**Semi-automatic soldering machine for USB cables**

**Who needs it and why**
- Cable assembly shops solder USB-C plugs by hand. It is slow, and joints vary with the operator.
- They want one operator to lay in cable ends while the machine straightens, trims, strips and solders the cores.

**The work**
- Round cable: jacket 3.3 to 4.2 mm, four cores of 1.0 mm, conductors under 0.6 mm, under 0.1 kg a piece.
- Plug: shell 8.25 x 2.4 x 10 mm; board 8 x 0.8 x 10 mm with four pads at 2 mm pitch. Plugs arrive loose, in bulk.
- Stripped length adjustable from 2 to 10 mm.
- Solder wire 0.8 mm, on 500 g reels.

**Targets**
- 800 cable ends an hour with one operator.
- At most 1,350 mm long, 850 mm deep and 1,300 mm high.
- At most 180 kg; two people can roll it to its place, where it stands firm.
- Loading height between 750 and 950 mm.
- Scrap and solder dross caught, and emptied without tools.

**Site and safety**
- Indoor workshop, one or two shifts.
- 220 V, 50 Hz, at most 600 W; compressed air at 0.5 MPa.
- Emergency stop to EN 60204-1: it cuts drive power and air, and restart needs a separate reset.
- Fingers can't reach the cutting edges.

**Volume and price**
- 120 machines a year.
- Selling price about 9,000 US dollars; parts and labour under 5,500.

**Our shop**
- A special-machine builder with machining, sheet metal, welding and assembly. Foundries, moulders, platers, heat treaters, printing bureaus, electronics houses and component dealers are within a day's reach.

# The design

**What one cable end asks for**

At 800 ends an hour a cycle may last 4.5 s. Combing, stripping and soldering one after another on the same cable won't fit, so they must run side by side on different cables. The hardest loads are the trim cut, the solder dwell and the supply of one correctly turned plug a cycle.

**1. Cable tails in front, tools behind**

The cables ride on a straight chain conveyor. Its upper run has places for loading, combing, stripping, fluxing, soldering and ejecting. A dial with seven places would be only 170 mm across (7 x 76.2 / pi). With the ends pointing outward, the tails would crowd its middle; with the ends inward, the tools would have to fit inside it. On a straight run every tail hangs in front, and the tools stand behind or reach over from there. The conveyor hangs before the cabinet, with the cores at 854 mm.

**2. A step of six links**

Attachments sit on outer links, so a step is an even number of links. The scrap chute at the strip station is 62 mm wide, more than a four-link place of 50.8 mm. Six links of 12.7 mm give 76.2 mm. A 24-tooth sprocket then turns 90° a step, and 96 links carry 16 fixtures.

**3. Indexing without a gearbox**

A 110 mm stepper carries the sprocket on its own shaft. A cam indexer would hold position better, but works against the price. About 5 kg moves at 0.19 m/s. Reaching that in 0.05 s takes 5 x 3.8 = 19 N, or 0.9 N m at the 48.5 mm pitch radius, plus friction; the motor is rated at 6 N m. The chain is set to 80 N a strand, so the shaft carries 160 N at rest.

There is no encoder. An inductive sensor checks every step against four screw heads in the sprocket. Under the iron, a pin tapering from 4 to 2 mm enters a 4.1 mm hole and draws the fixture in from up to 1 mm. Its cylinder gives 86 N. The taper turns that into about 340 N sideways before friction, against the 165 N with which the motor can hold (8 N m / 48.5 mm).

**4. Holding every jacket size**

A steel fixture presses the jacket against a ribbed wall with a 0.3 mm spring leaf. The empty gap is 2.8 mm and the leaf gives 20 N/mm, so a 3.3 mm jacket is held with 10 N and a 4.2 mm one with 28 N. Slits of 0.9 mm pinch the cores. The fixtures need no resetting between cables; a press bar over them, which pushes each jacket home, is set to its thickness.

**5. Cutting and stripping in one stroke**

Trim and strip blades close together. Shearing four 0.6 mm copper conductors takes about 4 x 0.28 mm² x 200 MPa = 224 N. A 25 mm cylinder with a through rod gives 206 N, so the bore is 32 mm, with 346 N. A return spring takes 63 N of this when the blades are closed, which leaves 283 N; friction of a tenth takes another 35 N. The 248 N left must also cut the insulation under both pairs of blades. That force has to be worked out before release, and the bore enlarged if it exceeds 24 N. A 20 mm cylinder then draws the whole head back with 132 N. Spacers between the blades set the stripped length.

**6. Four joints at once**

An iron that visits four pads at 1 s each would use 4 s before any travel. One tip with four teeth at 2 mm pitch solders them together. The iron floats on a spring, so that the board bears 13 to 17 N and not the 142 N that the cylinder's 206 N leaves over its return spring. The solder wire melts in a channel across the tip.

**7. Loose plugs, turned and counted**

An operator who loads a cable every 4.5 s can't also place plugs, so a vibratory bowl feeds them. A fence and a pin turn them crosswise, a ledge drops those facing the wrong way, and an optical fibre finds those without pads upward, which an air jet removes. A chute leads to a gate and a sliding nest.

The bowl stands on six leaf springs and is driven at 50 Hz. With 152 N/mm a leaf at 90 mm radius and 18° lean, stiffness is 6 x 152 x (90 / cos 18°)² = 8,170 N m/rad. On an estimated 0.078 kg m² that gives 51.5 Hz. The bench trims it to 52 to 53.5 Hz, where the 0.9 mm stroke at the wall takes up to 4 N m before damping, of the magnet's 8 N m.

**8. Air for the short strokes**

| Axis | Force given | What it does |
|---|---|---|
| Comb, and its pull | 86 N each | wipes cores without gripping |
| Plug gate | 39 N | parts the first plug from the queue |
| Plug nest | 101 N | pushes one plug under the cores |
| Ejector | 101 N | overcomes about 28 N of jaw friction (2 x 28 N x 0.5) |

Nine cylinders with end switches cost less than motor axes. The moving heads run on 12 mm ball guides, except the comb and gate, whose rods can't turn, and the nozzle, which has a guide pin. A small stepper feeds the solder wire.

With the air dumped, nothing locks the rods, and the iron and upper blades could sink. A spring round the tail of each rod, between the cylinder and a shoulder on its stop nut, lifts them: the blades with 45 to 63 N, the iron with 35 to 64 N. The blades need about 40 N (5 N of weight and 35 N of friction) and the iron about 28 N (7 and 21 N), with friction taken as a tenth of the cylinder's force. Both cylinders are bought with their springs fitted. Whether both rise all the way is to be tested.

**9. A cabinet that is also the machine bed**

The frame is welded from 40 x 40 x 2 mm tube; aluminium profile with connectors would cost more. With 1,000 N at the middle of the 470 mm front rail, stress is 33 MPa, against a yield of 235 MPa. Four casters move the machine, and four feet lift it off them.

**Making 120 a year**

- Frame: sawn tube and laser-cut, folded sheet, welded and powder coated.
- Plates: laser cut; the holes that must agree are made in one set-up.
- Slides and brackets: milled from 6061, mostly in two set-ups, with cutter radii in inside corners.
- Blades: O1 tool steel, laser cut, hardened and ground.
- Bowl: stainless sheet, cut, rolled and TIG welded. Its base is a plain iron casting, turned all over; about 16 kg of it steadies the drive.
- Scrap chute: sintered nylon. A 6,000 dollar mould would add 50 dollars a machine in the first year.
- Bought: motors, chain, sprockets, guides, cylinders, valves, iron, magnet and controls, but for one small valve board.

**Leads and tubes**

Leads from the stations enter the cabinet through a sealed 180 x 28 mm slot. Tubes of 4 mm run from one valve island to the cylinders, with slack at the moving heads.

**Assembly**

1. Weld and coat the frame; fit casters, feet, drawer and doors.
2. Bolt down base plate, stands and deck; build the stations on them.
3. Build and tune the bowl drive on the bench, then set it on its riser.
4. Hang the conveyor's rear plate on dowels; add idler, front plate with motor, chain and fixtures.
5. Fit table, bridge, nozzles and guards.
6. Slide in the electric panel from the rear; connect and test.

For service, six screws free the rear panel with its electrics, one M10 frees the bowl, and two screws hold each blade stack. To reach them, the blade cylinder and then the shield come off; the lower screws face the conveyor's rear plate, about 6 mm away, and need a short angled key with the head drawn back.

**Check against the brief**

- Output: to be tested. The strokes and solder feed in series take about 2 s at full speed, about 3.2 s with starts and stops; 0.45 s of indexing, with its ramps, makes about 3.65 s, or some 980 an hour. Solder dwell, bowl rate and the operator decide the rest.
- Cable range: the leaf grips all sizes, but its friction holds a 3.3 mm jacket with only about 10 N (2 x 10 N x 0.5). The stripping pull has to be worked out and tested against that; a stiffer leaf may be needed.
- Plug handling and joint quality: to be tested.
- Stripped length: spacers of 0.5 to 8.5 mm set 2 to 10 mm. At 10 mm the 10 mm pull only just draws the slug off, so that end is to be tested; if slugs stay on, the cylinder needs a longer stroke.
- Solder: met, 0.8 mm wire from a 500 g reel.
- Size: met, 1,190 x 735 x 1,165 mm; about 800 mm deep over the foot switch's lead.
- Mass: 160 kg estimated, to be weighed.
- Moving and standing: the load is met, with four 100 kg casters under 160 kg, and levelling feet. Stability, with the conveyor hanging in front, has yet to be calculated.
- Loading height: met, 854 mm.
- Scrap and dross: emptying without tools met, with a slide-out tray and a drawer. Whether the air jets carry everything there is to be tested.
- Supply: the cylinders are sized for air at 0.5 MPa, with the trim cut still open. Iron 150 W, magnet 150 W and the 24 V supply's 120 W leave 180 W for the index motor; total to be tested.
- Emergency stop: the circuit cuts drive power and air and needs a reset; conformity to be tested.
- One or two shifts: not shown; the life of jaws, blades, guides and tip at 800 cycles an hour must be estimated.
- Blades: not met yet. A clear shield leaves slots of 6 mm at its sides and, beside the fixtures' noses, an opening 15 mm high in front, with the edges less than 15 mm behind them; ISO 13857 asks 120 mm behind an opening of that height. Before release a further guard must keep fingers out while the fixtures still pass; its form has to be worked out, and the result tested with a finger probe.
- Price: not costed; parts and labour must be added up against 5,500 dollars. Direct drive, air cylinders, the tube frame and the lack of moulds serve it.

Still open: only the solder station has a locating pin. Whether the chain alone brings the cores into the strip blades' 1.4 mm notches must be worked out from its pitch error; if not, that station needs a pin too. The hot tip has no full enclosure: that need is missed. Before release it must get a guard that leaves room for the iron, the nozzle and the plugs to move and for the cables to pass; its form has to be worked out. The model still lacks this guard and the further one at the blades. Known trade-off: each bowl needs tuning by hand.

design.py (build123d, millimetres) builds the pieces and their assembly, and ends with product, the parts list, where each made piece names the folder of its shop programs. Part 1 of 5:

FILE: design.py
"""Semi-automatic USB cable soldering machine: bowl feeder, fixture conveyor, and comb, strip and solder stations on a cabinet."""
from collections import namedtuple
from functools import cache
from math import atan2, cos, degrees, pi, radians, sin, tan

from build123d import *


Size = namedtuple("Size", "x0 x1 y0 y1 z0 z1")
UP, DOWN, RIGHT, LEFT, BACK, FRONT = (0, 0, 1), (0, 0, -1), (1, 0, 0), (-1, 0, 0), (0, 1, 0), (0, -1, 0)
CUT, HERE = Mode.SUBTRACT, Location()
PITCH = {3: 0.5, 4: 0.7, 5: 0.8, 6: 1, 8: 1.25, 10: 1.5, 12: 1.75, 16: 2}
CLEARANCE = {3: 3.4, 4: 4.5, 5: 5.5, 6: 6.6, 8: 9, 10: 11, 12: 13.5}
COUNTERBORE = {3: 6.5, 4: 8, 5: 10, 6: 11, 8: 15}
CAP_HEAD = {3: (5.5, 2.5), 4: (7, 3), 5: (8.5, 4), 6: (10, 5), 8: (13, 6), 10: (16, 8)}  # ISO 4762: across, key
NUT = {4: (7, 3.2), 6: (10, 5.2), 8: (13, 6.8), 12: (18, 10.8), 16: (24, 14.8)}  # ISO 4032: across flats, high
CLINCH = {3: (4.2, 6.3, 1.5), 4: (5.4, 7.9, 2), 6: (8.7, 11, 4)}  # self-clinching nuts: shank, across, high
RIVET_NUT, RIVET_NUT_LENGTH = {4: 6, 5: 7}, 10  # across, by thread
STANDARD = {"Screw": "ISO4762", "Button screw": "ISO7380", "Set screw": "ISO4026"}


# ---------------------------------------------------------------- Features: each adds to, or cuts, the part that is being built

def block(x0, x1, y0, y1, z0, z1, mode=Mode.ADD):
    with Locations((x0, y0, z0)):
        Box(x1 - x0, y1 - y0, z1 - z0, align=Align.MIN, mode=mode)


def barrel(at, way, d, length, mode=Mode.ADD):
    with Locations(Plane(at, z_dir=way)):
        Cylinder(d / 2, length, align=(Align.CENTER, Align.CENTER, Align.MIN), mode=mode)


def hole(at, way, d, length):
    barrel(at, way, d, length, CUT)


def hexagon(at, way, flats, length, mode=Mode.ADD):
    with BuildSketch(Plane(at, z_dir=way)) as section:
        RegularPolygon(flats / 2, 6, major_radius=False)
    extrude(section.sketch, length, dir=way, mode=mode)


def sketch(corners, plane=Plane.XY):
    """A closed outline through (u, v) or (u, v, radius) corners."""
    with BuildSketch() as outline:
        Polygon(*[c[:2] for c in corners], align=None)
        for u, v, radius in [c for c in corners if len(c) > 2 and c[2]]:
            fillet(outline.vertices().sort_by_distance((u, v, 0))[0], radius)
    return plane * outline.sketch


def along_x(corners, x0, x1, mode=Mode.ADD):
    extrude(sketch(corners, Plane.YZ.offset(x0)), x1 - x0, dir=RIGHT, mode=mode)


def along_y(corners, y0, y1, mode=Mode.ADD):
    extrude(sketch(corners, Plane.XZ.offset(-y0)), y1 - y0, dir=BACK, mode=mode)


def along_z(corners, z0, z1, mode=Mode.ADD):
    extrude(sketch(corners, Plane.XY.offset(z0)), z1 - z0, dir=UP, mode=mode)


def turned(corners, axis=Axis.Z, mode=Mode.ADD):
    """Revolves (radius, place along the axis) corners about Z or Y."""
    revolve(sketch(corners, Plane.XY if axis == Axis.Y else Plane.XZ), axis, mode=mode)


def sector(r0, r1, z0, z1, start, end, mode=Mode.ADD, x=0):
    """About an upright axis through x."""
    revolve(Pos(x, 0, 0) * sketch(rectangle(r0, r1, z0, z1), Plane.XZ.rotated((0, 0, start))), Axis((x, 0, 0), UP), end - start, mode=mode)


def rectangle(u0, u1, v0, v1, radius=0):
    return [(u0, v0, radius), (u1, v0, radius), (u1, v1, radius), (u0, v1, radius)]


def band(line, left, right):
    """The outline that lies from left to right of a line of (u, v) or (u, v, radius) corners."""
    points, sides = [Vector(c[:2]) for c in line], ([], [])
    ways = [(b - a).normalized() for a, b in zip(points, points[1:])]
    for corner, point, before, after in zip(line, points, [ways[0], *ways], [*ways, ways[-1]]):
        across = Vector(-(before.Y + after.Y), before.X + after.X) / (1 + before.dot(after))
        turn = 1 if before.cross(after).Z > 0 else -1
        for side, offset in zip(sides, (left, right)):
            side.append((*tuple(point + across * offset)[:2], corner[2] - turn * offset if len(corner) > 2 else 0))
    return sides[0] + sides[1][::-1]


def folded(line, t, radius=None):
    """The section of a sheet of thickness t, folded along a line through its middle; the inner radius is t unless given."""
    return band([line[0], *[(*c, (radius or t) + t / 2) for c in line[1:-1]], line[-1]], t / 2, -t / 2)


def wire(points, radius, d, bore=0):
    """A rod or tube, bent through points."""
    with BuildLine() as path:
        FilletPolyline(*points, radius=radius)
    with BuildSketch(Plane(points[0], z_dir=Vector(points[1]) - Vector(points[0]))) as section:
        Circle(d / 2)
        if bore:
            Circle(bore / 2, mode=CUT)
    sweep(section.sketch, path.wire())


def tapped(at, way, d, depth, pitch=None):
    """A blind thread, with the tap drill's hole running on below it."""
    pitch = pitch or PITCH[d]
    hole(at, way, d, depth)
    hole(at, way, round(d - pitch + 0.001, 1), depth + 2 * pitch)


def polar(radius, angle, z=0):
    return (radius * cos(radians(angle)), radius * sin(radians(angle)), z)


def facing(at, way):
    return Location(Plane(at, z_dir=way))


def world(place, point):
    return tuple((place * Pos(point)).position)


def heading(place, way):
    return tuple(Vector(world(place, way)) - place.position)


# ---------------------------------------------------------------- Screws

class Screws:
    """Like screws, and the holes that they need. way: where the heads face; seats: where they bear, in the coordinates of the pieces that they join; places: where those pieces lie.
    clinch: how far from its seat each screw meets a nut that is pressed into the back of a sheet."""
    sets = []

    def __init__(self, size, way, seats, places=(HERE,), kind="Screw", clinch=0):
        self.d, self.length = map(int, size[1:].split("x"))
        self.kind, self.piece, self.seats, self.places, self.way = kind, f"{kind} {size}", seats, places, Vector(way)
        before = sum(len(s.names) for s in Screws.sets if s.piece == self.piece)
        self.names = [f"{self.piece}-{before + k + 1}" for k in range(len(places) * len(seats))]
        before = sum(len(s.nuts) for s in Screws.sets if s.d == self.d)
        self.clinch, self.nuts = clinch, [f"Clinch nut M{self.d}-{before + k + 1}" for k in range(len(self.names)) if clinch]
        Screws.sets.append(self)

    def spots(self, frame):
        """Seats and ways; with frame, in the coordinates of a piece that lies there."""
        return [(world(p, seat), Vector(heading(p, self.way))) for p in ([frame.inverse() * place for place in self.places] if frame else [HERE]) for seat in self.seats]

    def clear(self, sunk=0, frame=None):
        for seat, way in self.spots(frame):
            hole(seat, -way, CLEARANCE[self.d], self.length)
            if sunk:
                hole(seat, way, COUNTERBORE[self.d], sunk)

    def tap(self, through=None, frame=None):
        for seat, way in self.spots(frame):
            if through:
                hole(seat, -way, self.d, through)
            else:
                tapped(seat, -way, self.d, self.length + 2 * PITCH[self.d])

    def nut_holes(self):
        for seat, way in self.spots(HERE):
            hole(seat, -way, CLINCH[self.d][0], self.clinch)

    def at(self, *places):
        return [name for k in places for name in self.names[k * len(self.seats):(k + 1) * len(self.seats)]]

    def steps(self, *places, extra=4, then=None):
        ways = {k: Vector(heading(self.places[k], self.way)) for k in places or range(len(self.places))}
        return [put(self.at(k), path=[list(way * (self.length + extra)), list(then)]) if then else put(self.at(k), way, self.length + extra) for k, way in ways.items()]


def fasteners(piece):
    return [place * facing(seat, s.way) * make_screw(s.kind, s.d, s.length) for s in Screws.sets if s.piece == piece for place in s.places for seat in s.seats]


def clinch_nuts(d):
    return [facing(Vector(seat) - way * s.clinch, -way) * make_clinch_nut(d) for s in Screws.sets if s.d == d and s.clinch for seat, way in s.spots(HERE)]


@cache
def make_clinch_nut(d):
    shank, across, high = CLINCH[d]
    with BuildPart() as nut:
        turned([(d / 2, -0.9), (shank / 2, -0.9), (shank / 2, 0), (across / 2, 0), (across / 2, high), (d / 2, high)])
    return nut.part


@cache
def make_screw(kind, d, length):
    across, key = CAP_HEAD[d]
    tip, top = min(0.12 * d, 0.6), {"Screw": d, "Button screw": 0.55 * d, "Set screw": 0}[kind]
    head = {"Screw": [(across / 2, 0), (across / 2, 0.9 * d), (across / 2 - 0.08 * d, d)], "Button screw": [(0.95 * d, 0), (0.95 * d, 0.08 * d), (0.8 * d, 0.3 * d), (0.39 * d, top)], "Set screw": []}[kind]
    with BuildPart() as screw:
        turned([(0, -length), (d / 2 - tip, -length), (d / 2, tip - length), (d / 2, 0), *head, (0, top)])
        hexagon((0, 0, top), DOWN, key if kind == "Screw" else d / 2 + 0.5 * bool(head), 0.55 * d if kind == "Screw" else 0.35 * d, CUT)
    return screw.part


@cache
def make_nut(d):
    with BuildPart() as nut:
        hexagon((0, 0, 0), UP, *NUT[d])
        hole((0, 0, 0), UP, d, NUT[d][1])
    return nut.part


@cache
def make_ring(bore, outside, width):
    """A washer, a bearing's ring, a stand-off or a coil spring."""
    with BuildPart() as ring:
        barrel((0, 0, 0), UP, outside, width)
        hole((0, 0, 0), UP, bore, width)
    return ring.part


# ---------------------------------------------------------------- Words of the product

WHITE, BLUE, CREAM = "#f4f2ee paint", "#16247e paint", "#f1ecd2 paint"
ALUMINIUM, STEEL, SHEET, STAINLESS = "aluminium 6061-T6", "mild steel S235", "steel DC01", "stainless steel 304"


def made(material, finish, *names, **more):
    return {name: {"folder": name.lower().replace(" ", "_").replace("-", "_"), "material": material, "finish": finish, **more} for name in names}


def bought(name, what, finish, material, grams, threads=(), **more):
    return {name: {"bought": what, "finish": finish, "material": material, "grams": grams, **({"threads": list(threads)} if threads else {}), **more}}


def thread(at, way, d, length, male=False, pitch=None):
    return {"male": male, "d": d, "pitch": pitch or PITCH[d], "from": list(at), "to": list(Vector(at) + Vector(way) * length)}


def copies(name, *numbers):
    return [f"{name}-{n}" for n in numbers]


def put(names, way=None, travel=60, **more):
    return {"put": [names] if isinstance(names, str) else list(names), **({"from": list(way), "travel": travel} if way else {}), **more}


def group(name, steps, way, travel, **more):
    return [{"group": name, "steps": steps}, put("@" + name, way, travel, **more)]


def pressed(name, *others):
    return [[other, name, "press"] for other in others]


def welds(name, *others):
    return [[name, other, "weld"] for other in others]


# ---------------------------------------------------------------- Frame, doors, drawer and casters

TUBE, TUBE_WALL, TUBE_RADIUS = 40, 2, 3
LENGTH, DEPTH, STAND_LENGTH = 985, 450, 435
FRAME_Z, STAND_Z, CABINET_Z, SHELF_Z, TOP_T = 125, 550, 680, 295, 3
STAND_POST, CABINET_POST = STAND_Z - TOP_T - FRAME_Z, CABINET_Z - TOP_T - FRAME_Z
STAND_RAIL, CABINET_RAIL, CROSS_RAIL = STAND_LENGTH - TUBE, LENGTH - STAND_LENGTH - 2 * TUBE, DEPTH - 2 * TUBE
POST_X, POST_Y = (TUBE / 2, STAND_LENGTH + TUBE / 2, LENGTH - TUBE / 2), (TUBE / 2, DEPTH - TUBE / 2)
LOW_RAIL_Z, STAND_RAIL_Z, HIGH_RAIL_Z = FRAME_Z + TUBE / 2, STAND_Z - TOP_T - TUBE / 2, CABINET_Z - TOP_T - TUBE / 2
OPENING = Size(STAND_LENGTH + TUBE, LENGTH - TUBE, TUBE, DEPTH - TUBE, FRAME_Z + TUBE, CABINET_Z - TOP_T - TUBE)
MIDDLE_X = (OPENING.x0 + OPENING.x1) / 2
PARTITION = Size(STAND_LENGTH + TUBE_RADIUS, STAND_LENGTH + TUBE_RADIUS + 2, *OPENING[2:])
SIDE_PANEL = Size(LENGTH - TUBE_RADIUS - 2, LENGTH - TUBE_RADIUS, *OPENING[2:])
STAND_BACK = Size(TUBE, STAND_LENGTH, OPENING.y1 + TUBE_RADIUS, OPENING.y1 + TUBE_RADIUS + 1.5, OPENING.z0, STAND_RAIL_Z - TUBE / 2)
SHELF_T = 1.5
RUNNER_WALL = Size(TUBE - TUBE_RADIUS - 2, TUBE - TUBE_RADIUS, OPENING.y0, OPENING.y1, OPENING.z0, SHELF_Z - SHELF_T)
MULLION = Size(MIDDLE_X - 18, MIDDLE_X + 18, 19, 23, OPENING.z0, OPENING.z1)
REAR_PANEL = Size(STAND_LENGTH + 5, LENGTH - 5, DEPTH, DEPTH + 1.5, FRAME_Z + 5, CABINET_Z - 8)
REAR_PITCH = (-215, 0, 215)
REAR_SCREWS = Screws("M4x8", BACK, [(MIDDLE_X + x, REAR_PANEL.y1, z) for x in REAR_PITCH for z in (LOW_RAIL_Z, HIGH_RAIL_Z)], kind="Button screw")

HOSE_XY, HOSE_HOLE = (365, 72), 45
RISER_POSTS = [(x, y) for x in (103, 287) for y in (70, 300)]
LEAD_HOLES = [(124, 260), (153, 260)]
DUCT_XY, DUCT = (720, 394), (90, 14)  # where leads rise out of the cabinet
PARTITION_HOLES = [(330, 345), (385, 590)]  # y, z
AIR_XZ, REGULATOR_XZ = (228, 377), (157, 375)
REGULATOR_SCREWS = Screws("M4x6", FRONT, [(REGULATOR_XZ[0] + x, STAND_BACK.y0, REGULATOR_XZ[1] + z) for x in (-35, 35) for z in (-31, 31)], kind="Button screw")
STOP_YZ, RESET_YZ, SCREEN_YZ, FAN_YZ, FAN_PITCH = (110, 592), (110, 525), (260, 545), (300, 280), 105
FAN_SCREWS = Screws("M4x10", RIGHT, [(SIDE_PANEL.x1, FAN_YZ[0] + y * FAN_PITCH / 2, FAN_YZ[1] + z * FAN_PITCH / 2) for y in (-1, 1) for z in (-1, 1)], kind="Button screw")

DOOR_GAP, DOOR_T, DOOR_Y, DOOR_DEPTH, WASHER_T = 2.5, 1.2, 1, 18, 1.6
DOOR_WIDTH, DOOR_Z = CABINET_RAIL / 2 - DOOR_GAP - 1.5, OPENING.z0 + WASHER_T
DOOR_HEIGHT = OPENING.z1 - DOOR_GAP - DOOR_Z
DOOR_LIP, PAN_CORNER = 13, 2 * DOOR_T + 0.6
PIN_IN, PIN_Y, PIN_SHOULDER, DOOR_SWING = 10, 9.5, 6, 114
HINGE_X = (OPENING.x0 + DOOR_GAP + PIN_IN, OPENING.x1 - DOOR_GAP - PIN_IN)
HINGES = [facing((x, PIN_Y, z), way) for x in HINGE_X for z, way in ((OPENING.z0, UP), (OPENING.z1, DOWN))]
LEFT_DOOR, RIGHT_DOOR = (Pos(x, DOOR_Y, DOOR_Z + DOOR_HEIGHT / 2) for x in (OPENING.x0 + DOOR_GAP + DOOR_WIDTH / 2, OPENING.x1 - DOOR_GAP - DOOR_WIDTH / 2))
LOCK_X, LOCK_DROP = -62, 13
LOCK = RIGHT_DOOR * Pos(LOCK_X, 0, 2)
CAM, CAM_Y, CAM_T = LOCK * Pos(0, 0, -LOCK_DROP), MULLION.y1 - DOOR_Y + 0.5, 3
CAM_SCREW = Screws("M6x10", BACK, [(0, CAM_Y + CAM_T, 0)], [CAM], "Button screw")
CATCH_AT = (MIDDLE_X - 11, MULLION.y0, 560)

SLIDE_T, SLIDE_Z, SLIDE_Y, SLIDE_LENGTH, DRAWER_TRAVEL = 12.7, 215, 42, 350, 395  # 35 mm ball slide
SLIDE_FIXING, SLIDE_CARRYING = (45, 315), (20, 290)
DRAWER_WIDTH, DRAWER_DEPTH, DRAWER_HEIGHT, DRAWER_Z = PARTITION.x0 - RUNNER_WALL.x1 - 2 * SLIDE_T, 380, 95, 175
DRAWER_X, FRONT_Z, HANDLE_PITCH = (PARTITION.x0 + RUNNER_WALL.x1) / 2, 223, 108
SLIDES = [Pos(RUNNER_WALL.x1, SLIDE_Y, SLIDE_Z), Pos(PARTITION.x0, SLIDE_Y, SLIDE_Z) * Rot(0, 180, 0)]
SLIDE_SCREWS = Screws("M4x6", RIGHT, [(1.5, y, 0) for y in SLIDE_FIXING], SLIDES, "Button screw", clinch=3.5)
DRAWER_SCREWS = Screws("M4x6", RIGHT, [(SLIDE_T + DOOR_T, y, 0) for y in SLIDE_CARRYING], SLIDES, "Button screw")
DRAWER, DRAWER_FRONT = Pos(DRAWER_X, DOOR_Y + DOOR_T + DRAWER_DEPTH / 2, DRAWER_Z), Pos(DRAWER_X, DOOR_Y, FRONT_Z)
HANDLE_SCREWS = Screws("M4x8", BACK, [(x * HANDLE_PITCH / 2, 2 * DOOR_T, 0) for x in (-1, 1)], [DRAWER_FRONT], "Button screw")

CORNER_T, CASTER_XY, CASTER_PITCH, CASTER_TRAIL, WHEEL_D, WHEEL_DROP = 10, (160, 48), (70, 50), 30, 75, 75
CORNER_Z = FRAME_Z - CORNER_T
CORNERS = [Pos(0, 0, CORNER_Z), Pos(LENGTH, 0, FRAME_Z) * Rot(0, 180, 0), Pos(0, DEPTH, FRAME_Z) * Rot(180, 0, 0), Pos(LENGTH, DEPTH, CORNER_Z) * Rot(0, 0, 180)]
FEET = [Pos(x, y, 0) for y in POST_Y for x in POST_X[::2]]
CASTERS = [Pos(x, y, CORNER_Z) for y in (CASTER_XY[1], DEPTH - CASTER_XY[1]) for x in (CASTER_XY[0], LENGTH - CASTER_XY[0])]
FORKS = [caster * Rot(0, 0, swivel) for caster, swivel in zip(CASTERS, (65, -50, 90, 90))]
CASTER_HOLES = [(x * CASTER_PITCH[0] / 2, y * CASTER_PITCH[1] / 2) for x in (-1, 1) for y in (-1, 1)]
CASTER_SCREWS = Screws("M8x12", DOWN, [(x, y, -3) for x, y in CASTER_HOLES], CASTERS)


def square_tube(length):
    """Along x from the origin."""
    along_x(rectangle(-TUBE / 2, TUBE / 2, -TUBE / 2, TUBE / 2, TUBE_RADIUS), 0, length)
    inner = TUBE / 2 - TUBE_WALL
    along_x(rectangle(-inner, inner, -inner, inner, TUBE_RADIUS - TUBE_WALL), 0, length, CUT)


@cache
def make_tube(length):
    with BuildPart() as tube:
        square_tube(length)
    return tube.part


def make_stand_post():
    return make_tube(STAND_POST)


def make_cabinet_post():
    return make_tube(CABINET_POST)


def make_stand_rail():
    return make_tube(STAND_RAIL)


def make_cross_rail():
    return make_tube(CROSS_RAIL)


@cache
def make_door_rail():
    with BuildPart() as rail:
        square_tube(CABINET_RAIL)
        for x in HINGE_X:
            hole((x - OPENING.x0, PIN_Y - TUBE / 2, TUBE / 2), DOWN, RIVET_NUT[5], TUBE_WALL)
    return rail.part


@cache
def make_back_rail():
    with BuildPart() as rail:
        square_tube(CABINET_RAIL)
        for x in REAR_PITCH:
            hole((CABINET_RAIL / 2 + x, TUBE / 2, 0), FRONT, RIVET_NUT[4], TUBE_WALL)
    return rail.part


def make_cabinet_top():
    with BuildPart() as top:
        along_z(rectangle(STAND_LENGTH, LENGTH, 0, DEPTH, TUBE_RADIUS), CABINET_Z - TOP_T, CABINET_Z)
        along_z(rectangle(DUCT_XY[0] - DUCT[0], DUCT_XY[0] + DUCT[0], DUCT_XY[1] - DUCT[1], DUCT_XY[1] + DUCT[1], 12), CABINET_Z - TOP_T, CABINET_Z, CUT)
        BASE_SCREWS.nut_holes()
        END_GUARD_SCREWS.nut_holes()
    return top.part


def make_stand_top():
    with BuildPart() as top:
        along_z([(0, 0, TUBE_RADIUS), (STAND_LENGTH, 0), (STAND_LENGTH, TUBE), (PARTITION.x0, TUBE), (PARTITION.x0, DEPTH - TUBE), (STAND_LENGTH, DEPTH - TUBE), (STAND_LENGTH, DEPTH), (0, DEPTH, TUBE_RADIUS)], STAND_Z - TOP_T, STAND_Z)
        for xy, d in [(HOSE_XY, 52), *[(xy, CLEARANCE[12]) for xy in RISER_POSTS], *[(xy, 20) for xy in LEAD_HOLES]]:
            hole((*xy, STAND_Z), DOWN, d, TOP_T)
        hole((*BOX_HOLE, STAND_Z), DOWN, 30, TOP_T)
        CONTROLLER_SCREWS.clear()
    return top.part


def make_shelf():
    """Folded down at the front as the rail over the drawer, and at the left as the drawer bay's skin."""
    middle, edge = SHELF_Z - SHELF_T / 2, TUBE_RADIUS + SHELF_T / 2
    with BuildPart() as shelf:
        along_x(folded([(edge, SHELF_Z - 15), (edge, middle), (STAND_BACK.y0, middle)], SHELF_T), TUBE, STAND_LENGTH)
        along_y(folded([(edge, OPENING.z0), (edge, middle), (PARTITION.x0, middle)], SHELF_T), OPENING.y0, OPENING.y1)
        hole((*HOSE_XY, SHELF_Z), DOWN, HOSE_HOLE, SHELF_T)
    return shelf.part


def make_runner_wall():
    with BuildPart() as wall:
        block(*RUNNER_WALL)
        SLIDE_SCREWS.nut_holes()
    return wall.part


def make_partition():
    with BuildPart() as wall:
        block(*PARTITION)
        SLIDE_SCREWS.nut_holes()
        for y, z in PARTITION_HOLES:
            hole((PARTITION.x0, y, z), RIGHT, 34, 2)
        EARTH_SCREWS.nut_holes()
    return wall.part


def make_side_panel():
    """Carries the stop button, and the reset button, screen and fan"""
    with BuildPart() as panel:
        block(*SIDE_PANEL)
        for yz in (STOP_YZ, RESET_YZ):
            hole((SIDE_PANEL.x0, *yz), RIGHT, 22.3, 2)  # 22 mm button
        along_x(rectangle(SCREEN_YZ[0] - 96, SCREEN_YZ[0] + 96, SCREEN_YZ[1] - 69, SCREEN_YZ[1] + 69), *SIDE_PANEL[:2], CUT)  # 7 inch panel: 192 x 138
        for k in range(-4, 5):
            along_x(rectangle(FAN_YZ[0] - 44, FAN_YZ[0] + 44, FAN_YZ[1] + 11 * k - 3, FAN_YZ[1] + 11 * k + 3, 2.5), *SIDE_PANEL[:2], CUT)
        FAN_SCREWS.clear()
    return panel.part


def make_stand_back():
    with BuildPart() as panel:
        block(*STAND_BACK)
        hole((AIR_XZ[0], STAND_BACK.y0, AIR_XZ[1]), BACK, 20, 2)
        REGULATOR_SCREWS.clear()
    return panel.part


def make_cabinet_floor():
    """With the slots that let the cooling air in"""
    z = OPENING.z0 - TUBE_RADIUS
    with BuildPart() as floor:
        block(*OPENING[:4], z - 1.5, z)
        for k in range(10):
            along_z(rectangle(OPENING.x0 + 30 + 14 * k, OPENING.x0 + 36 + 14 * k, 90, 240, 2.5), z - 1.5, z, CUT)
    return floor.part


def make_mullion():
    with BuildPart() as bar:
        block(*MULLION)
        hole(CATCH_AT, BACK, 4, 4)
    return bar.part


@cache
def make_corner_plate():
    with BuildPart() as plate:
        along_z([(0, 0, 3), (CASTER_XY[0] + 48, 0, 3), (CASTER_XY[0] + 48, 88, 3), (0, 88, 3)], 0, CORNER_T)
        hole((TUBE / 2, TUBE / 2, 0), UP, 16, CORNER_T)
        for x, y in CASTER_HOLES:
            hole((CASTER_XY[0] + x, CASTER_XY[1] + y, 0), UP, 8, CORNER_T)
    return plate.part


def pan(width, height, depth):
    """A face in the xz plane with four flanges toward +y, open at the corners."""
    t = DOOR_T / 2
    for extrusion, across, other in ((along_z, width / 2, height / 2), (along_x, height / 2, width / 2)):
        line = [(t - across, depth), (t - across, t), (across - t, t), (across - t, depth)]
        extrusion(folded(line if extrusion is along_z else [c[::-1] for c in line], DOOR_T), PAN_CORNER - other, other - PAN_CORNER)


def door(side):
    pan(DOOR_WIDTH, DOOR_HEIGHT, DOOR_DEPTH)
    hole((side * (DOOR_WIDTH / 2 - PIN_IN), PIN_Y - DOOR_Y, -DOOR_HEIGHT / 2), UP, 6.3, DOOR_HEIGHT)


def make_left_door():
    """Its lip lies behind the right door's edge, so that the one lock holds both"""
    edge, half, t = DOOR_WIDTH / 2, DOOR_HEIGHT / 2 - PAN_CORNER, DOOR_T / 2
    with BuildPart() as leaf:
        door(-1)
        block(edge - DOOR_T, edge, DOOR_DEPTH / 2, DOOR_DEPTH, -half, half, CUT)
        along_z(folded([(edge - t, DOOR_DEPTH / 2), (edge - t, DOOR_DEPTH - t), (edge + DOOR_LIP, DOOR_DEPTH - t)], DOOR_T), -half, half)
    return leaf.part


def make_right_door():
    edge, half = -DOOR_WIDTH / 2, DOOR_HEIGHT / 2 - PAN_CORNER
    with BuildPart() as leaf:
        door(1)
        block(edge, edge + DOOR_T, DOOR_DEPTH - DOOR_T - 0.6, DOOR_DEPTH, -half, half, CUT)  # closes over the left door's lip
        block(LOCK_X - 12, LOCK_X + 12, 0, DOOR_T, -42, 46, CUT)
    return leaf.part


@cache
def make_hinge_pin():
    with BuildPart() as pin:
        turned([(0, -6), (2, -6), (2.5, -5.5), (2.5, 0), (3, 0), (3, PIN_SHOULDER), (5, PIN_SHOULDER), (5, PIN_SHOULDER + 4.5), (0, PIN_SHOULDER + 4.5)])
        hexagon((0, 0, PIN_SHOULDER + 4.5), DOWN, 3, 2.5, CUT)
    return pin.part


def make_lock():
    with BuildPart() as lock:
        along_y(rectangle(-14.5, 14.5, -48, 48, 3), -3, 0)
        block(-12, 12, 0, 20, -44, 44)
        along_y(rectangle(-10, 10, 2, 42, 2), -3, -2, CUT)
        along_y(rectangle(-8, 8, -42, -27, 2), -3, -2, CUT)
        hole((0, -3, -LOCK_DROP), BACK, 16.1, 23)
    return lock.part


def make_lock_barrel():
    with BuildPart() as plug:
        turned([(0, -5), (9, -5), (9, -3.05), (8, -3.05), (8, 20.05), (9, 20.05), (9, CAM_Y), (0, CAM_Y)], Axis.Y)
        block(-4, 4, CAM_Y, CAM_Y + CAM_T - 0.1, -4, 4)
        block(-0.8, 0.8, -5, 0, -4, 4, CUT)
        CAM_SCREW.tap()
    return plug.part


def make_lock_cam():
    with BuildPart() as cam:
        along_y(rectangle(-48, 9, -9, 9, 6), CAM_Y, CAM_Y + CAM_T)
        block(-4.05, 4.05, CAM_Y, CAM_Y + CAM_T, -4.05, 4.05, CUT)
    return cam.part


def make_door_catch():
    with BuildPart() as catch:
        barrel((0, 0, 0), FRONT, 12, MULLION.y0 - DOOR_Y - DOOR_T)
        barrel((0, 0, 0), BACK, 4, 6)
    return catch.part


def make_drawer():
    t = DOOR_T / 2
    with BuildPart() as tray:
        for extrusion, across, other in ((along_y, DRAWER_WIDTH / 2, DRAWER_DEPTH / 2), (along_x, DRAWER_DEPTH / 2, DRAWER_WIDTH / 2)):
            extrusion(folded([(t - across, DRAWER_HEIGHT), (t - across, t), (across - t, t), (across - t, DRAWER_HEIGHT)], DOOR_T), PAN_CORNER - other, other - PAN_CORNER)
        for y in SLIDE_CARRYING:
            hole((-DRAWER_WIDTH / 2, SLIDE_Y + y - DRAWER.position.Y, SLIDE_Z - DRAWER_Z), RIGHT, CLEARANCE[4], DRAWER_WIDTH)
        for x, _, _ in HANDLE_SCREWS.seats:
            hole((x, -DRAWER_DEPTH / 2, FRONT_Z - DRAWER_Z), BACK, CLEARANCE[4], DOOR_T)
    return tray.part


def make_drawer_front():
    with BuildPart() as front:
        pan(STAND_RAIL - 2 * DOOR_GAP, 110, 14)
        HANDLE_SCREWS.clear()
    return front.part


def make_drawer_handle():
    half = HANDLE_PITCH / 2
    with BuildPart() as handle:
        wire([(-half, 0, 0), (-half, -14, 0), (18 - half, -34, 0), (half - 18, -34, 0), (half, -14, 0), (half, 0, 0)], 12, 8)
        for x in (-half, half):
            barrel((x, 0, 0), FRONT, 12, 4)
            hole((x, 0, 0), FRONT, 4, 8)
    return handle.part


@cache
def make_slide_channel():
    with BuildPart() as channel:
        block(0, 10, 0, SLIDE_LENGTH, -17.5, 17.5)
        block(1.5, 10, 0, SLIDE_LENGTH - 2, -12, 12, CUT)
        block(1.5, 8, 0, SLIDE_LENGTH - 2, -14, 14, CUT)
        SLIDE_SCREWS.clear()
    return channel.part


@cache
def make_slide_runner():
    with BuildPart() as runner:
        block(4.5, SLIDE_T, 0, SLIDE_LENGTH - 2, -11.9, 11.9)
        block(4.5, 7.9, 0, SLIDE_LENGTH - 2, -13.9, 13.9)
        DRAWER_SCREWS.tap(12)
    return runner.part


@cache
def make_foot_pad():
    with BuildPart() as pad:
        turned([(0, 0), (40, 0, 2), (40, 9, 3), (22, 28, 3), (0, 28)])
    return pad.part


@cache
def make_foot_stem():
    with BuildPart() as stem:
        turned([(0, 28), (16, 28), (12, 34), (8, 34), (8, 149), (7, 150), (0, 150)])
        hexagon((0, 0, 34), UP, 19, 10)
    return stem.part


@cache
def make_caster_plate():
    with BuildPart() as plate:
        along_z(rectangle(-45, 45, -35, 35, 8), -3, 0)
        turned([(6.1, -3), (28, -3), (28, -9, 2), (6.1, -9)])
        hole((0, 0, -9), UP, 12.2, 4)
        hole((0, 0, -5), UP, 20, 5)
        CASTER_SCREWS.clear()
    return plate.part


@cache
def make_caster_fork():
    with BuildPart() as fork:
        turned([(0, -17), (29, -17), (29, -9.1, 3), (6, -9.1), (6, -4.9), (9, -4.9), (9, -2), (0, -2)])
        for y in (-19.5, 16.5):
            along_y([(-21, -17), (21, -17), (CASTER_TRAIL + 14, -WHEEL_DROP - 11, 9), (CASTER_TRAIL - 10, -WHEEL_DROP - 11, 9)], y, y + 3)
        along_y(folded([(-10, -26), (-36, -26), (-46, -36), (-58, -36)], 2), -17, 17)  # brake pedal
        barrel((CASTER_TRAIL, -22, -WHEEL_DROP), BACK, 10, 44)
        for y in (-24.5, 19.5):
            hexagon((CASTER_TRAIL, y, -WHEEL_DROP), BACK, 14, 5)
    return fork.part


@cache
def make_caster_hub():
    with BuildPart() as hub:
        turned([(5.05, -16.3), (11, -16.3), (13, -9), (24, -9), (26, -15), (29, -15), (29, 15), (26, 15), (24, 9), (13, 9), (11, 16.3), (5.05, 16.3)], Axis.Y)
    return hub.part


@cache
def make_caster_tread():
    with BuildPart() as tread:
        turned([(29, -15), (WHEEL_D / 2, -15, 6), (WHEEL_D / 2, 15, 6), (29, 15)], Axis.Y)
    return tread.part


# ---------------------------------------------------------------- Conveyor. Its pieces are built about the drive shaft, in the chain's middle plane.

CHAIN_PITCH, TEETH, LINKS_A_STEP, STEPS_A_RUN, ROLLER_D = 12.7, 24, 6, 6, 7.92  # ISO 606 08A
STEP, STEP_ANGLE = CHAIN_PITCH * LINKS_A_STEP, 360 * LINKS_A_STEP / TEETH
CENTRES, PITCH_R = STEP * STEPS_A_RUN, CHAIN_PITCH * TEETH / (2 * pi)
PLATFORM_R, PLATE_R, PLATE_IN, PLATE_T = 56.5, 60, 25, 12
PLATE_OUT = PLATE_IN + PLATE_T
DRIVE_X, SHAFT_Z = 572, 782
CONVEYOR = Pos(DRIVE_X, -PLATE_OUT, SHAFT_Z)
IDLER = CONVEYOR * Pos(CENTRES, 0, 0)
BASE = Size(556, 975, 4, 378, CABINET_Z, CABINET_Z + 15)
DECK = Size(585, 925, 0, 230, 778, 790)
STAND_X, STAND_T, STAND_DEPTH = (700, 905), 15, 200
STANDS = [Pos(x, 0, BASE.z1) for x in STAND_X]
BASE_SCREWS = Screws("M6x25", UP, [(x, y, BASE.z1) for x in (BASE.x0 + 20, BASE.x1 - 45) for y in (85, BASE.y1 - 20)], clinch=BASE.z1 - BASE.z0 + TOP_T)
DECK_SCREWS = Screws("M8x100", UP, [(0, y, DECK.z1 - BASE.z1 - 9) for y in (90, STAND_DEPTH - 20)], STANDS)
HANGER_SCREWS = Screws("M8x20", FRONT, [(0, -3, z) for z in (47, 73)], STANDS)
# Dowels in the stands give the conveyor and the deck their places, and so the cores their height at the tools
DOWEL_D, DOWEL_LENGTH, DOWEL_DEPTH = 6, 20, 11
HANGER_DOWEL, DECK_DOWEL = (0, 0, 60), (0, 45, DECK.z0 - BASE.z1)
TRAY = Size(800, 965, 11, 71, BASE.z1, BASE.z1 + 30)  # for the strip station's scrap

SPACER_X, SPACER_HALF, SPACER_SCREW_Z = (90, 218, 361), 30, 17
SPACERS = [CONVEYOR * Pos(x, 0, 0) for x in SPACER_X]
REAR_SPACER_SCREWS = Screws("M6x16", BACK, [(0, PLATE_OUT - 7, z * SPACER_SCREW_Z) for z in (-1, 1)], SPACERS)
FRONT_SPACER_SCREWS = Screws("M6x16", FRONT, [(0, 7 - PLATE_OUT, z * SPACER_SCREW_Z) for z in (-1, 1)], SPACERS)
CHAIN_BED = Size(62, CENTRES - 62, -10, 10, SPACER_HALF, PITCH_R - 6.1)
BED_SCREWS = Screws("M4x12", UP, [(0, 0, SPACER_HALF + 6)], SPACERS)
GUIDE_RAIL = Size(CENTRES / 2 - 205, CENTRES / 2 + 205, PLATE_IN - 8, PLATE_IN, PLATFORM_R - 12.1, PLATFORM_R - 0.1)
GUIDE_RAILS = [CONVEYOR, IDLER * Rot(0, 0, 180)]
RAIL_SCREWS = Screws("M4x10", FRONT, [(CENTRES / 2 + x, PLATE_IN - 3.5, PLATFORM_R - 6.1) for x in (-130, 0, 130)], GUIDE_RAILS)

# The motor is centred in the front plate by its pilot and carries the sprocket itself. The chain is set to 80 N a strand, half of what its shaft bears.
MOTOR_SIDE, MOTOR_LENGTH, MOTOR_PITCH, MOTOR_FLANGE, MOTOR_PILOT, PILOT_DEPTH, SHAFT_D, SHAFT_LENGTH = 110, 115, 88.9, 10, 55.5, 3, 19, 55  # NEMA 42
MOTOR = CONVEYOR * Pos(0, -PLATE_OUT, 0)
MOTOR_HOLES = [(x * MOTOR_PITCH / 2, z * MOTOR_PITCH / 2) for x in (-1, 1) for z in (-1, 1)]
MOTOR_SCREWS = Screws("M8x20", FRONT, [(x, -PLATE_OUT - MOTOR_FLANGE, z) for x, z in MOTOR_HOLES], [CONVEYOR])
BEARING_BORE, BEARING_D, BEARING_W, BEARING_SPLIT, END_PLAY = 15, 35, 11, 21.4, 0.3  # 6202
KEY = Size(-3, 3, -16, 4, 6, 12)  # DIN 6885 6 x 6
SPROCKET_SCREW = Screws("M6x8", UP, [(0, -11, KEY.z1 + 8)], [CONVEYOR], "Set screw")
AXLE_HALF, AXLE_SEAT = PLATE_OUT + 17, BEARING_W + 3
TENSION_BLOCK = Size(22, 42, 0, 14, -28, 28)
GUARD_T, BAND_T, GUARD_R, GUARD_ARC = 3, 1.5, 81.5, (-72, 52)
TENSIONERS = [IDLER * Pos(0, PLATE_OUT, 0), IDLER * Rot(180, 0, 0) * Pos(0, PLATE_OUT + GUARD_T, 0)]
TENSION_SCREWS = Screws("M6x25", BACK, [(32, TENSION_BLOCK.y1, z) for z in (-18, 18)], TENSIONERS)
JACK_SCREWS = Screws("M6x50", RIGHT, [(TENSION_BLOCK.x1, TENSION_BLOCK.y1 / 2, 0)], TENSIONERS)
LEAD_XZ = (172, -22)
HOME_XZ, SPROCKET_HALF, HOME_Y = (18, -28), 3.6, 10.6  # the home sensor stands 1 from the heads of four screws in the drive sprocket, and so proves every step
FLAG_SCREWS = Screws("M6x8", BACK, [(HOME_XZ[0], SPROCKET_HALF, HOME_XZ[1])], [CONVEYOR * Rot(0, k * STEP_ANGLE, 0) for k in range(TEETH // LINKS_A_STEP)])
CLEAT = Size(376, 389, -PLATE_OUT - 12, -PLATE_OUT, -37, 25)
CLEAT_SCREWS = Screws("M5x20", FRONT, [((CLEAT.x0 + CLEAT.x1) / 2, CLEAT.y0, z) for z in (CLEAT.z0 + 7, CLEAT.z1 - 7)], [CONVEYOR])

TABLE = Size(-40, 476, -158, -PLATE_IN - 1, PLATE_R, PLATE_R + 10)  # the cables hang from its edge, clear of the motor and its lead
TABLE_BRACKETS = [CONVEYOR * Pos(x, -PLATE_OUT, PLATE_R) for x in (70, 412)]
BRACKET_LENGTH = 60
BRACKET_SCREWS = Screws("M6x70", FRONT, [(0, -BRACKET_LENGTH, -22)], TABLE_BRACKETS)
TABLE_SCREWS = Screws("M4x12", UP, [(0, y, 5) for y in (-15, 10 - BRACKET_LENGTH)], TABLE_BRACKETS)
END_GUARD, END_GUARD_T = Size(478, 534, -70, 35, CABINET_Z, 827), 3
END_GUARD_SCREWS = Screws("M4x8", UP, [(x, END_GUARD.y1 + 18, CABINET_Z + END_GUARD_T) for x in (END_GUARD.x0 + 19, END_GUARD.x1 - 10)], kind="Button screw", clinch=END_GUARD_T + TOP_T)

WORK_Z, CORE_X, CORE_PITCH = 854, -8, 2  # the cores' height; where they lie on a fixture
CORES = [CORE_PITCH * (k - 1.5) for k in range(4)]
BED_Z, ATTACHMENT_Y, PILOT_X, FIXTURE_T = WORK_Z - SHAFT_Z - PLATFORM_R - 1.5, 12.7, 11, 6
# The fixtures take round jackets of 3.3 to 4.2. Lanes along the chain leave room for the press bar, in the middle, and for an ejector finger at each end of the grip
JACKET, JAW_GAP, JAW_T, WALL_HEIGHT, LEAD_IN, LEAD_ANGLE, SLIT = 3.6, 2.8, 0.3, 4.5, 1.7, 30, 0.9
WALL_X, BAR_LANE, GRIP_HALF, NOSE_ROOT, RIBS = CORE_X - JACKET / 2, 5, 16, 22.5, 4
JAW_CLAMP = Size(-3, 3, -GRIP_HALF, GRIP_HALF, FIXTURE_T + JAW_T, FIXTURE_T + JAW_T + 2)


def on_chain(links):
    """The place so many links along the chain, from the top of the drive sprocket to the right: the origin on the pitch line, z outward."""
    run, wrap = STEPS_A_RUN * LINKS_A_STEP, TEETH // 2
    half, links = divmod(links, run + wrap)
    return Pos(CENTRES * half, 0, 0) * Rot(0, 180 * half, 0) * Pos(min(links, run) * CHAIN_PITCH, 0, 0) * Rot(0, max(links - run, 0) * 360 / TEETH, 0) * Pos(0, 0, PITCH_R)


def chain_places(count, start=0):
    return [on_chain(k * LINKS_A_STEP % LINKS) * Pos(0, 0, PLATFORM_R - PITCH_R) for k in range(start, start + count)]


LINKS = 2 * STEPS_A_RUN * LINKS_A_STEP + TEETH
FIXTURES = [CONVEYOR * place for place in chain_places(LINKS // LINKS_A_STEP)]
CHAIN_HALVES = [CONVEYOR, IDLER * Rot(0, 180, 0)]
FIXTURE_SCREWS = Screws("M3x12", UP, [(0, y * ATTACHMENT_Y, JAW_CLAMP.z1) for y in (-1, 1)], FIXTURES)  # tightened at the solder station, with the locating pin down


def fixtures(*numbers):
    return [name for n in numbers for name in (f"Fixture-{n}", f"Fixture jaw-{n}", f"Jaw clamp-{n}", *FIXTURE_SCREWS.at(n - 1))]


def racetrack(radius, y0, y1, mode=Mode.ADD):
    with BuildSketch(Plane.XZ.offset(-y0)) as outline:
        with Locations((CENTRES / 2, 0)):
            SlotCenterToCenter(CENTRES, 2 * radius)
    extrude(outline.sketch, y1 - y0, dir=BACK, mode=mode)


def make_base_plate():
    with BuildPart() as plate:
        along_z(rectangle(*BASE[:4], 5), *BASE[4:])
        BASE_SCREWS.clear()
        DECK_SCREWS.tap(110, frame=HERE)
        MANIFOLD_SCREWS.tap(40, frame=HERE)
        hole((*LAMP_XY, BASE.z0), UP, 10, 15)
    return plate.part


@cache
def make_conveyor_stand():
    """The scrap tray slides through its foot."""
    top, front, rear = DECK.z0 - BASE.z1, TRAY.y0 - 0.5, TRAY.y1 + 0.5
    with BuildPart() as stand:
        along_x([(BASE.y0, 0), (front, 0), (front, 38, 6), (rear, 38, 6), (rear, 0), (STAND_DEPTH, 0), (STAND_DEPTH, top), (0, top), (0, 36), (BASE.y0, 28, 7)], -STAND_T / 2, STAND_T / 2)
        along_x(rectangle(106, STAND_DEPTH - 34, 18, 65, 12), -STAND_T / 2, STAND_T / 2, CUT)
        DECK_SCREWS.clear()
        HANGER_SCREWS.tap()
        hole(HANGER_DOWEL, BACK, DOWEL_D - 0.02, DOWEL_DEPTH + 2)
        hole(DECK_DOWEL, DOWN, DOWEL_D - 0.02, DOWEL_DEPTH + 2)
    return stand.part


def side_plate(side):
    """What both side plates have; side is -1 at the front."""
    inside, out = side * PLATE_IN, (0, side, 0)
    along_y(rectangle(CENTRES - 48, CENTRES + 14, -7.6, 7.6, 7.5), -PLATE_OUT, PLATE_OUT, CUT)
    (REAR_SPACER_SCREWS if side > 0 else FRONT_SPACER_SCREWS).clear(sunk=7, frame=CONVEYOR)
    for x, _, z in RAIL_SCREWS.seats:
        hole((x, inside, z), out, 4, PLATE_T)
    for x, _, z in TENSION_SCREWS.seats:
        hole((CENTRES + x, inside, z), out, 6, PLATE_T)
    hole((LEAD_XZ[0], inside, LEAD_XZ[1]), out, 20, PLATE_T)


def make_front_plate():
    with BuildPart() as plate:
        along_y([(-57, -PLATE_R, 8), (CENTRES + 45, -PLATE_R, 50), (CENTRES + 45, PLATE_R, 50), (-57, PLATE_R, 8)], -PLATE_OUT, -PLATE_IN)
        side_plate(-1)
        hole((0, -PLATE_OUT, 0), BACK, MOTOR_PILOT, PILOT_DEPTH)
        hole((0, -PLATE_OUT, 0), BACK, 32, PLATE_T)
        MOTOR_SCREWS.tap(30)
        CLEAT_SCREWS.tap(30)
        BRACKET_SCREWS.tap(90, frame=CONVEYOR)
    return plate.part


def make_rear_plate():
    with BuildPart() as plate:
        racetrack(PLATE_R, PLATE_IN, PLATE_OUT)
        side_plate(1)
        HANGER_SCREWS.clear(sunk=PLATE_T, frame=CONVEYOR)
        for stand in STANDS:
            hole(world(CONVEYOR.inverse() * stand, HANGER_DOWEL), FRONT, DOWEL_D + 0.02, PLATE_T)
        for screws in (EJECTOR.screws, EJECTOR_GUIDE.rail_screws, ESCAPE.screws, BOARD_REST_SCREWS):
            screws.tap(40, frame=CONVEYOR)
        hole((HOME_XZ[0], PLATE_IN, HOME_XZ[1]), BACK, 8, PLATE_T)  # M8 x 1
    return plate.part


@cache
def make_conveyor_spacer():
    with BuildPart() as spacer:
        block(-10, 10, -PLATE_IN, PLATE_IN, -SPACER_HALF, SPACER_HALF)
        REAR_SPACER_SCREWS.tap()
        FRONT_SPACER_SCREWS.tap()
        BED_SCREWS.tap()
    return spacer.part


def make_chain_bed():
    x0, x1, y0, y1, z0, z1 = CHAIN_BED
    with BuildPart() as bed:
        along_z(rectangle(x0, x1, y0, y1, 3), z0, z1)
        BED_SCREWS.clear(sunk=8, frame=CONVEYOR)
    return bed.part

@cache
def make_guide_rail():
    x0, x1, y0, y1, z0, z1 = GUIDE_RAIL
    with BuildPart() as rail:
        along_y([(x0, z0), (x1, z0), (x1, z1 - 2), (x1 - 10, z1), (x0 + 10, z1), (x0, z1 - 2)], y0, y1)
        RAIL_SCREWS.clear(sunk=5)
    return rail.part


def make_key():
    with BuildPart() as key:
        along_z(rectangle(*KEY[:4], 2.99), KEY.z0, KEY.z1)
    return key.part


def make_idler_axle():
    r = BEARING_BORE / 2
    half = [(r, AXLE_SEAT), (r - 0.1, AXLE_SEAT + 0.5), (r - 0.1, AXLE_HALF - 0.5), (r - 0.6, AXLE_HALF), (0, AXLE_HALF)]
    with BuildPart() as axle:
        turned([(radius, -y) for radius, y in half[::-1]] + half, Axis.Y)
        JACK_SCREWS.tap(60, frame=IDLER)
    return axle.part


@cache
def make_idler_sleeve():
    """Between a bearing's inner ring and the side plate"""
    with BuildPart() as sleeve:
        turned(rectangle(7.6, 10, BEARING_W + 1, PLATE_IN - END_PLAY / 2), Axis.Y)
    return sleeve.part


def sprocket_teeth():
    turned([(0, -SPROCKET_HALF), (PITCH_R, -SPROCKET_HALF), (PITCH_R + 3.6, -2), (PITCH_R + 3.6, 2), (PITCH_R, SPROCKET_HALF), (0, SPROCKET_HALF)], Axis.Y)
    with BuildSketch(Plane.XZ) as gaps:
        with PolarLocations(PITCH_R, TEETH, 180 / TEETH):
            Circle(ROLLER_D / 2 + 0.1)
            Polygon((-1.6, -3.7), (5, -6.4), (5, 6.4), (-1.6, 3.7), align=None)
    extrude(gaps.sketch, 4, both=True, mode=CUT)


def make_drive_sprocket():
    with BuildPart() as sprocket:
        sprocket_teeth()
        barrel((0, -18, 0), BACK, 50, 18)
        hole((0, -18, 0), BACK, SHAFT_D, 22)
        block(KEY.x0, KEY.x1, -18, 4, 0, KEY.z1 + 0.3, CUT)
        hole((0, SPROCKET_SCREW.seats[0][1], 0), UP, 6, 25)
        FLAG_SCREWS.tap(2 * SPROCKET_HALF, frame=CONVEYOR)
    return sprocket.part


def make_idler_sprocket():
    with BuildPart() as sprocket:
        sprocket_teeth()
        barrel((0, -BEARING_W - 1, 0), BACK, 50, 2 * BEARING_W + 2)
        hole((0, -1, 0), BACK, 30, 2)
        for side in (-1, 1):
            hole((0, side, 0), (0, side, 0), BEARING_D - 0.02, BEARING_W)
    return sprocket.part


def make_chain():
    """Inner plates and rollers; the plates are drawn as two even bands"""
    with BuildPart() as chain:
        racetrack(PITCH_R + 6, -5.5, 5.5)
        racetrack(PITCH_R - 6, -5.5, 5.5, CUT)
        racetrack(PITCH_R + 7, -4, 4, CUT)
        with Locations([on_chain(k + 0.5) * Rot(90, 0, 0) for k in range(LINKS)]):
            Cylinder(ROLLER_D / 2, 9)
    return chain.part


def attachments(count, start):
    """K1 outer links, a step apart; each tab is drawn as one with its clinched M3 nut"""
    section = [(-16.5, 0), (-16.5, -4.5), (-5.6, -4.5), (-5.6, -1.9), (5.6, -1.9), (5.6, -4.5), (16.5, -4.5), (16.5, 0)]
    for place in chain_places(count, start):
        extrude(place * sketch(section, Plane.YZ), 9, both=True)
        for x, y, _ in FIXTURE_SCREWS.seats:
            hole(world(place, (x, y, 0)), heading(place, DOWN), 3, 4.5)


@cache
def make_chain_run():
    """The chain's outer plates where they travel straight."""
    with BuildPart() as run:
        for y in (-7.1, 5.6):
            block(STEP - 9, CENTRES + 9, y, y + 1.5, PITCH_R - 5, PITCH_R + 5)
        attachments(STEPS_A_RUN, 1)
    return run.part


@cache
def make_chain_wrap():
    """The chain's outer plates where they turn with a sprocket."""
    with BuildPart() as wrap:
        for side in (-1, 1):
            section = [(7.1, 5), (5.6, 5), (5.6, -6.05), (3.9, -6.05), (3.9, -7.5), (7.1, -7.5)]
            revolve(sketch([(side * y, PITCH_R + z) for y, z in section], Plane.YZ.rotated((0, 10, 0))), -Axis.Y, STEP_ANGLE + 20)
        attachments(2, -1)
    return wrap.part


@cache
def make_fixture():
    """The jacket lies on the bed against the ribbed wall; the nose reaches over the rear plate and ends in the comb, whose slits pinch the 1.0 cores."""
    half, nose, top, edge = PLATE_IN - 0.2, PLATE_OUT + 2, BED_Z + WALL_HEIGHT, WALL_X + JAW_GAP - 0.3
    with BuildPart() as fixture:
        block(-17, 17, -half, half, 0, FIXTURE_T)
        along_y([(-17, 0), (edge, 0), (edge, BED_Z), (WALL_X, BED_Z), (WALL_X, top - LEAD_IN), (WALL_X - LEAD_IN * tan(radians(LEAD_ANGLE)), top), (-17, top)], -GRIP_HALF, GRIP_HALF)
        block(-17, WALL_X, -BAR_LANE, BAR_LANE, BED_Z, top, CUT)
        for side in (-1, 1):
            for k in range(RIBS):
                hole((WALL_X + 1.1, side * (BAR_LANE + (k + 0.5) * (GRIP_HALF - BAR_LANE) / RIBS), BED_Z), UP, 3.2, WALL_HEIGHT)
        along_z([(-17, NOSE_ROOT), (6, NOSE_ROOT), (6, half), (CORE_X + 6, half, 3.2), (CORE_X + 6, nose), (CORE_X - 6, nose), (CORE_X - 6, half, 2.9), (-17, half)], 4.5, FIXTURE_T)
        block(CORE_X - 6, CORE_X + 6, NOSE_ROOT, nose, FIXTURE_T, BED_Z)
        block(CORE_X - 6, CORE_X + 6, nose - 4, nose, BED_Z, BED_Z + 3.5)
        for x in CORES:
            block(CORE_X + x - SLIT / 2, CORE_X + x + SLIT / 2, nose - 4, nose, BED_Z + 1, BED_Z + 4, CUT)
        block(PILOT_X - 4, 17, -8, 8, FIXTURE_T, BED_Z)
        FIXTURE_SCREWS.clear()
        hole((PILOT_X, 0, 0), UP, 4.1, BED_Z)
    return fixture.part


@cache
def make_fixture_jaw():
    """A leaf of 20 N/mm that the jacket bends aside: it grips with 10 to 28 N. Its lip leads the cable in."""
    x, z = WALL_X + JAW_GAP + JAW_T / 2, FIXTURE_T + JAW_T / 2
    with BuildPart() as jaw:
        along_y(folded([(x + 1.4, BED_Z + 5.8), (x, BED_Z + 3.4), (x, z), (5, z)], JAW_T, 4 * JAW_T), -GRIP_HALF, GRIP_HALF)
        block(WALL_X, 0, -BAR_LANE, BAR_LANE, BED_Z, BED_Z + 7, CUT)
        FIXTURE_SCREWS.clear()
    return jaw.part


@cache
def make_jaw_clamp():
    """Holds the jaw's foot down across its whole width; it fits either way round."""
    with BuildPart() as clamp:
        along_z(rectangle(*JAW_CLAMP[:4], 1), *JAW_CLAMP[4:])
        FIXTURE_SCREWS.clear()
    return clamp.part


def make_index_motor():
    half, relief = MOTOR_SIDE / 2, 24
    with BuildPart() as motor:
        along_y(rectangle(-half, half, -half, half, 5), -MOTOR_FLANGE, 0)
        waist = [(x * u, z * v) for x, z, turn in ((1, 1, 1), (-1, 1, -1), (-1, -1, 1), (1, -1, -1)) for u, v in [(half, half - relief - 7), (half - relief - 7, half)][::turn]]
        along_y(waist, -MOTOR_LENGTH, -MOTOR_FLANGE)
        barrel((0, 0, 0), BACK, MOTOR_PILOT - 0.02, 2)
        barrel((half, -70, -5), RIGHT, 16, 14)
        hole((0, 2, 0), FRONT, SHAFT_D + 0.1, 30)
        hole((0, -28, 0), FRONT, 58.2, 70.2)
        for x, z in MOTOR_HOLES:
            hole((x, 0, z), FRONT, CLEARANCE[8], MOTOR_FLANGE)
    return motor.part


def make_index_motor_cap():
    with BuildPart() as cap:
        turned([(0, -MOTOR_LENGTH), (49, -MOTOR_LENGTH), (48, -MOTOR_LENGTH - 2), (0, -MOTOR_LENGTH - 2)], Axis.Y)
    return cap.part


def make_index_rotor():
    r = SHAFT_D / 2 - 0.01
    with BuildPart() as rotor:
        turned([(0, -98.1), (29, -98.1), (29, -28.1), (r, -28.1), (r, SHAFT_LENGTH - 1), (r - 1, SHAFT_LENGTH), (0, SHAFT_LENGTH)], Axis.Y)
        along_z(rectangle(KEY.x0, KEY.x1, KEY.y0 + PLATE_OUT, KEY.y1 + PLATE_OUT, 2.99), KEY.z0, KEY.z1, CUT)
    return rotor.part


@cache
def make_tension_block():
    with BuildPart() as tension:
        along_y(rectangle(*TENSION_BLOCK[:2], *TENSION_BLOCK[4:], 2), *TENSION_BLOCK[2:4])
        TENSION_SCREWS.clear()
        JACK_SCREWS.clear()
    return tension.part
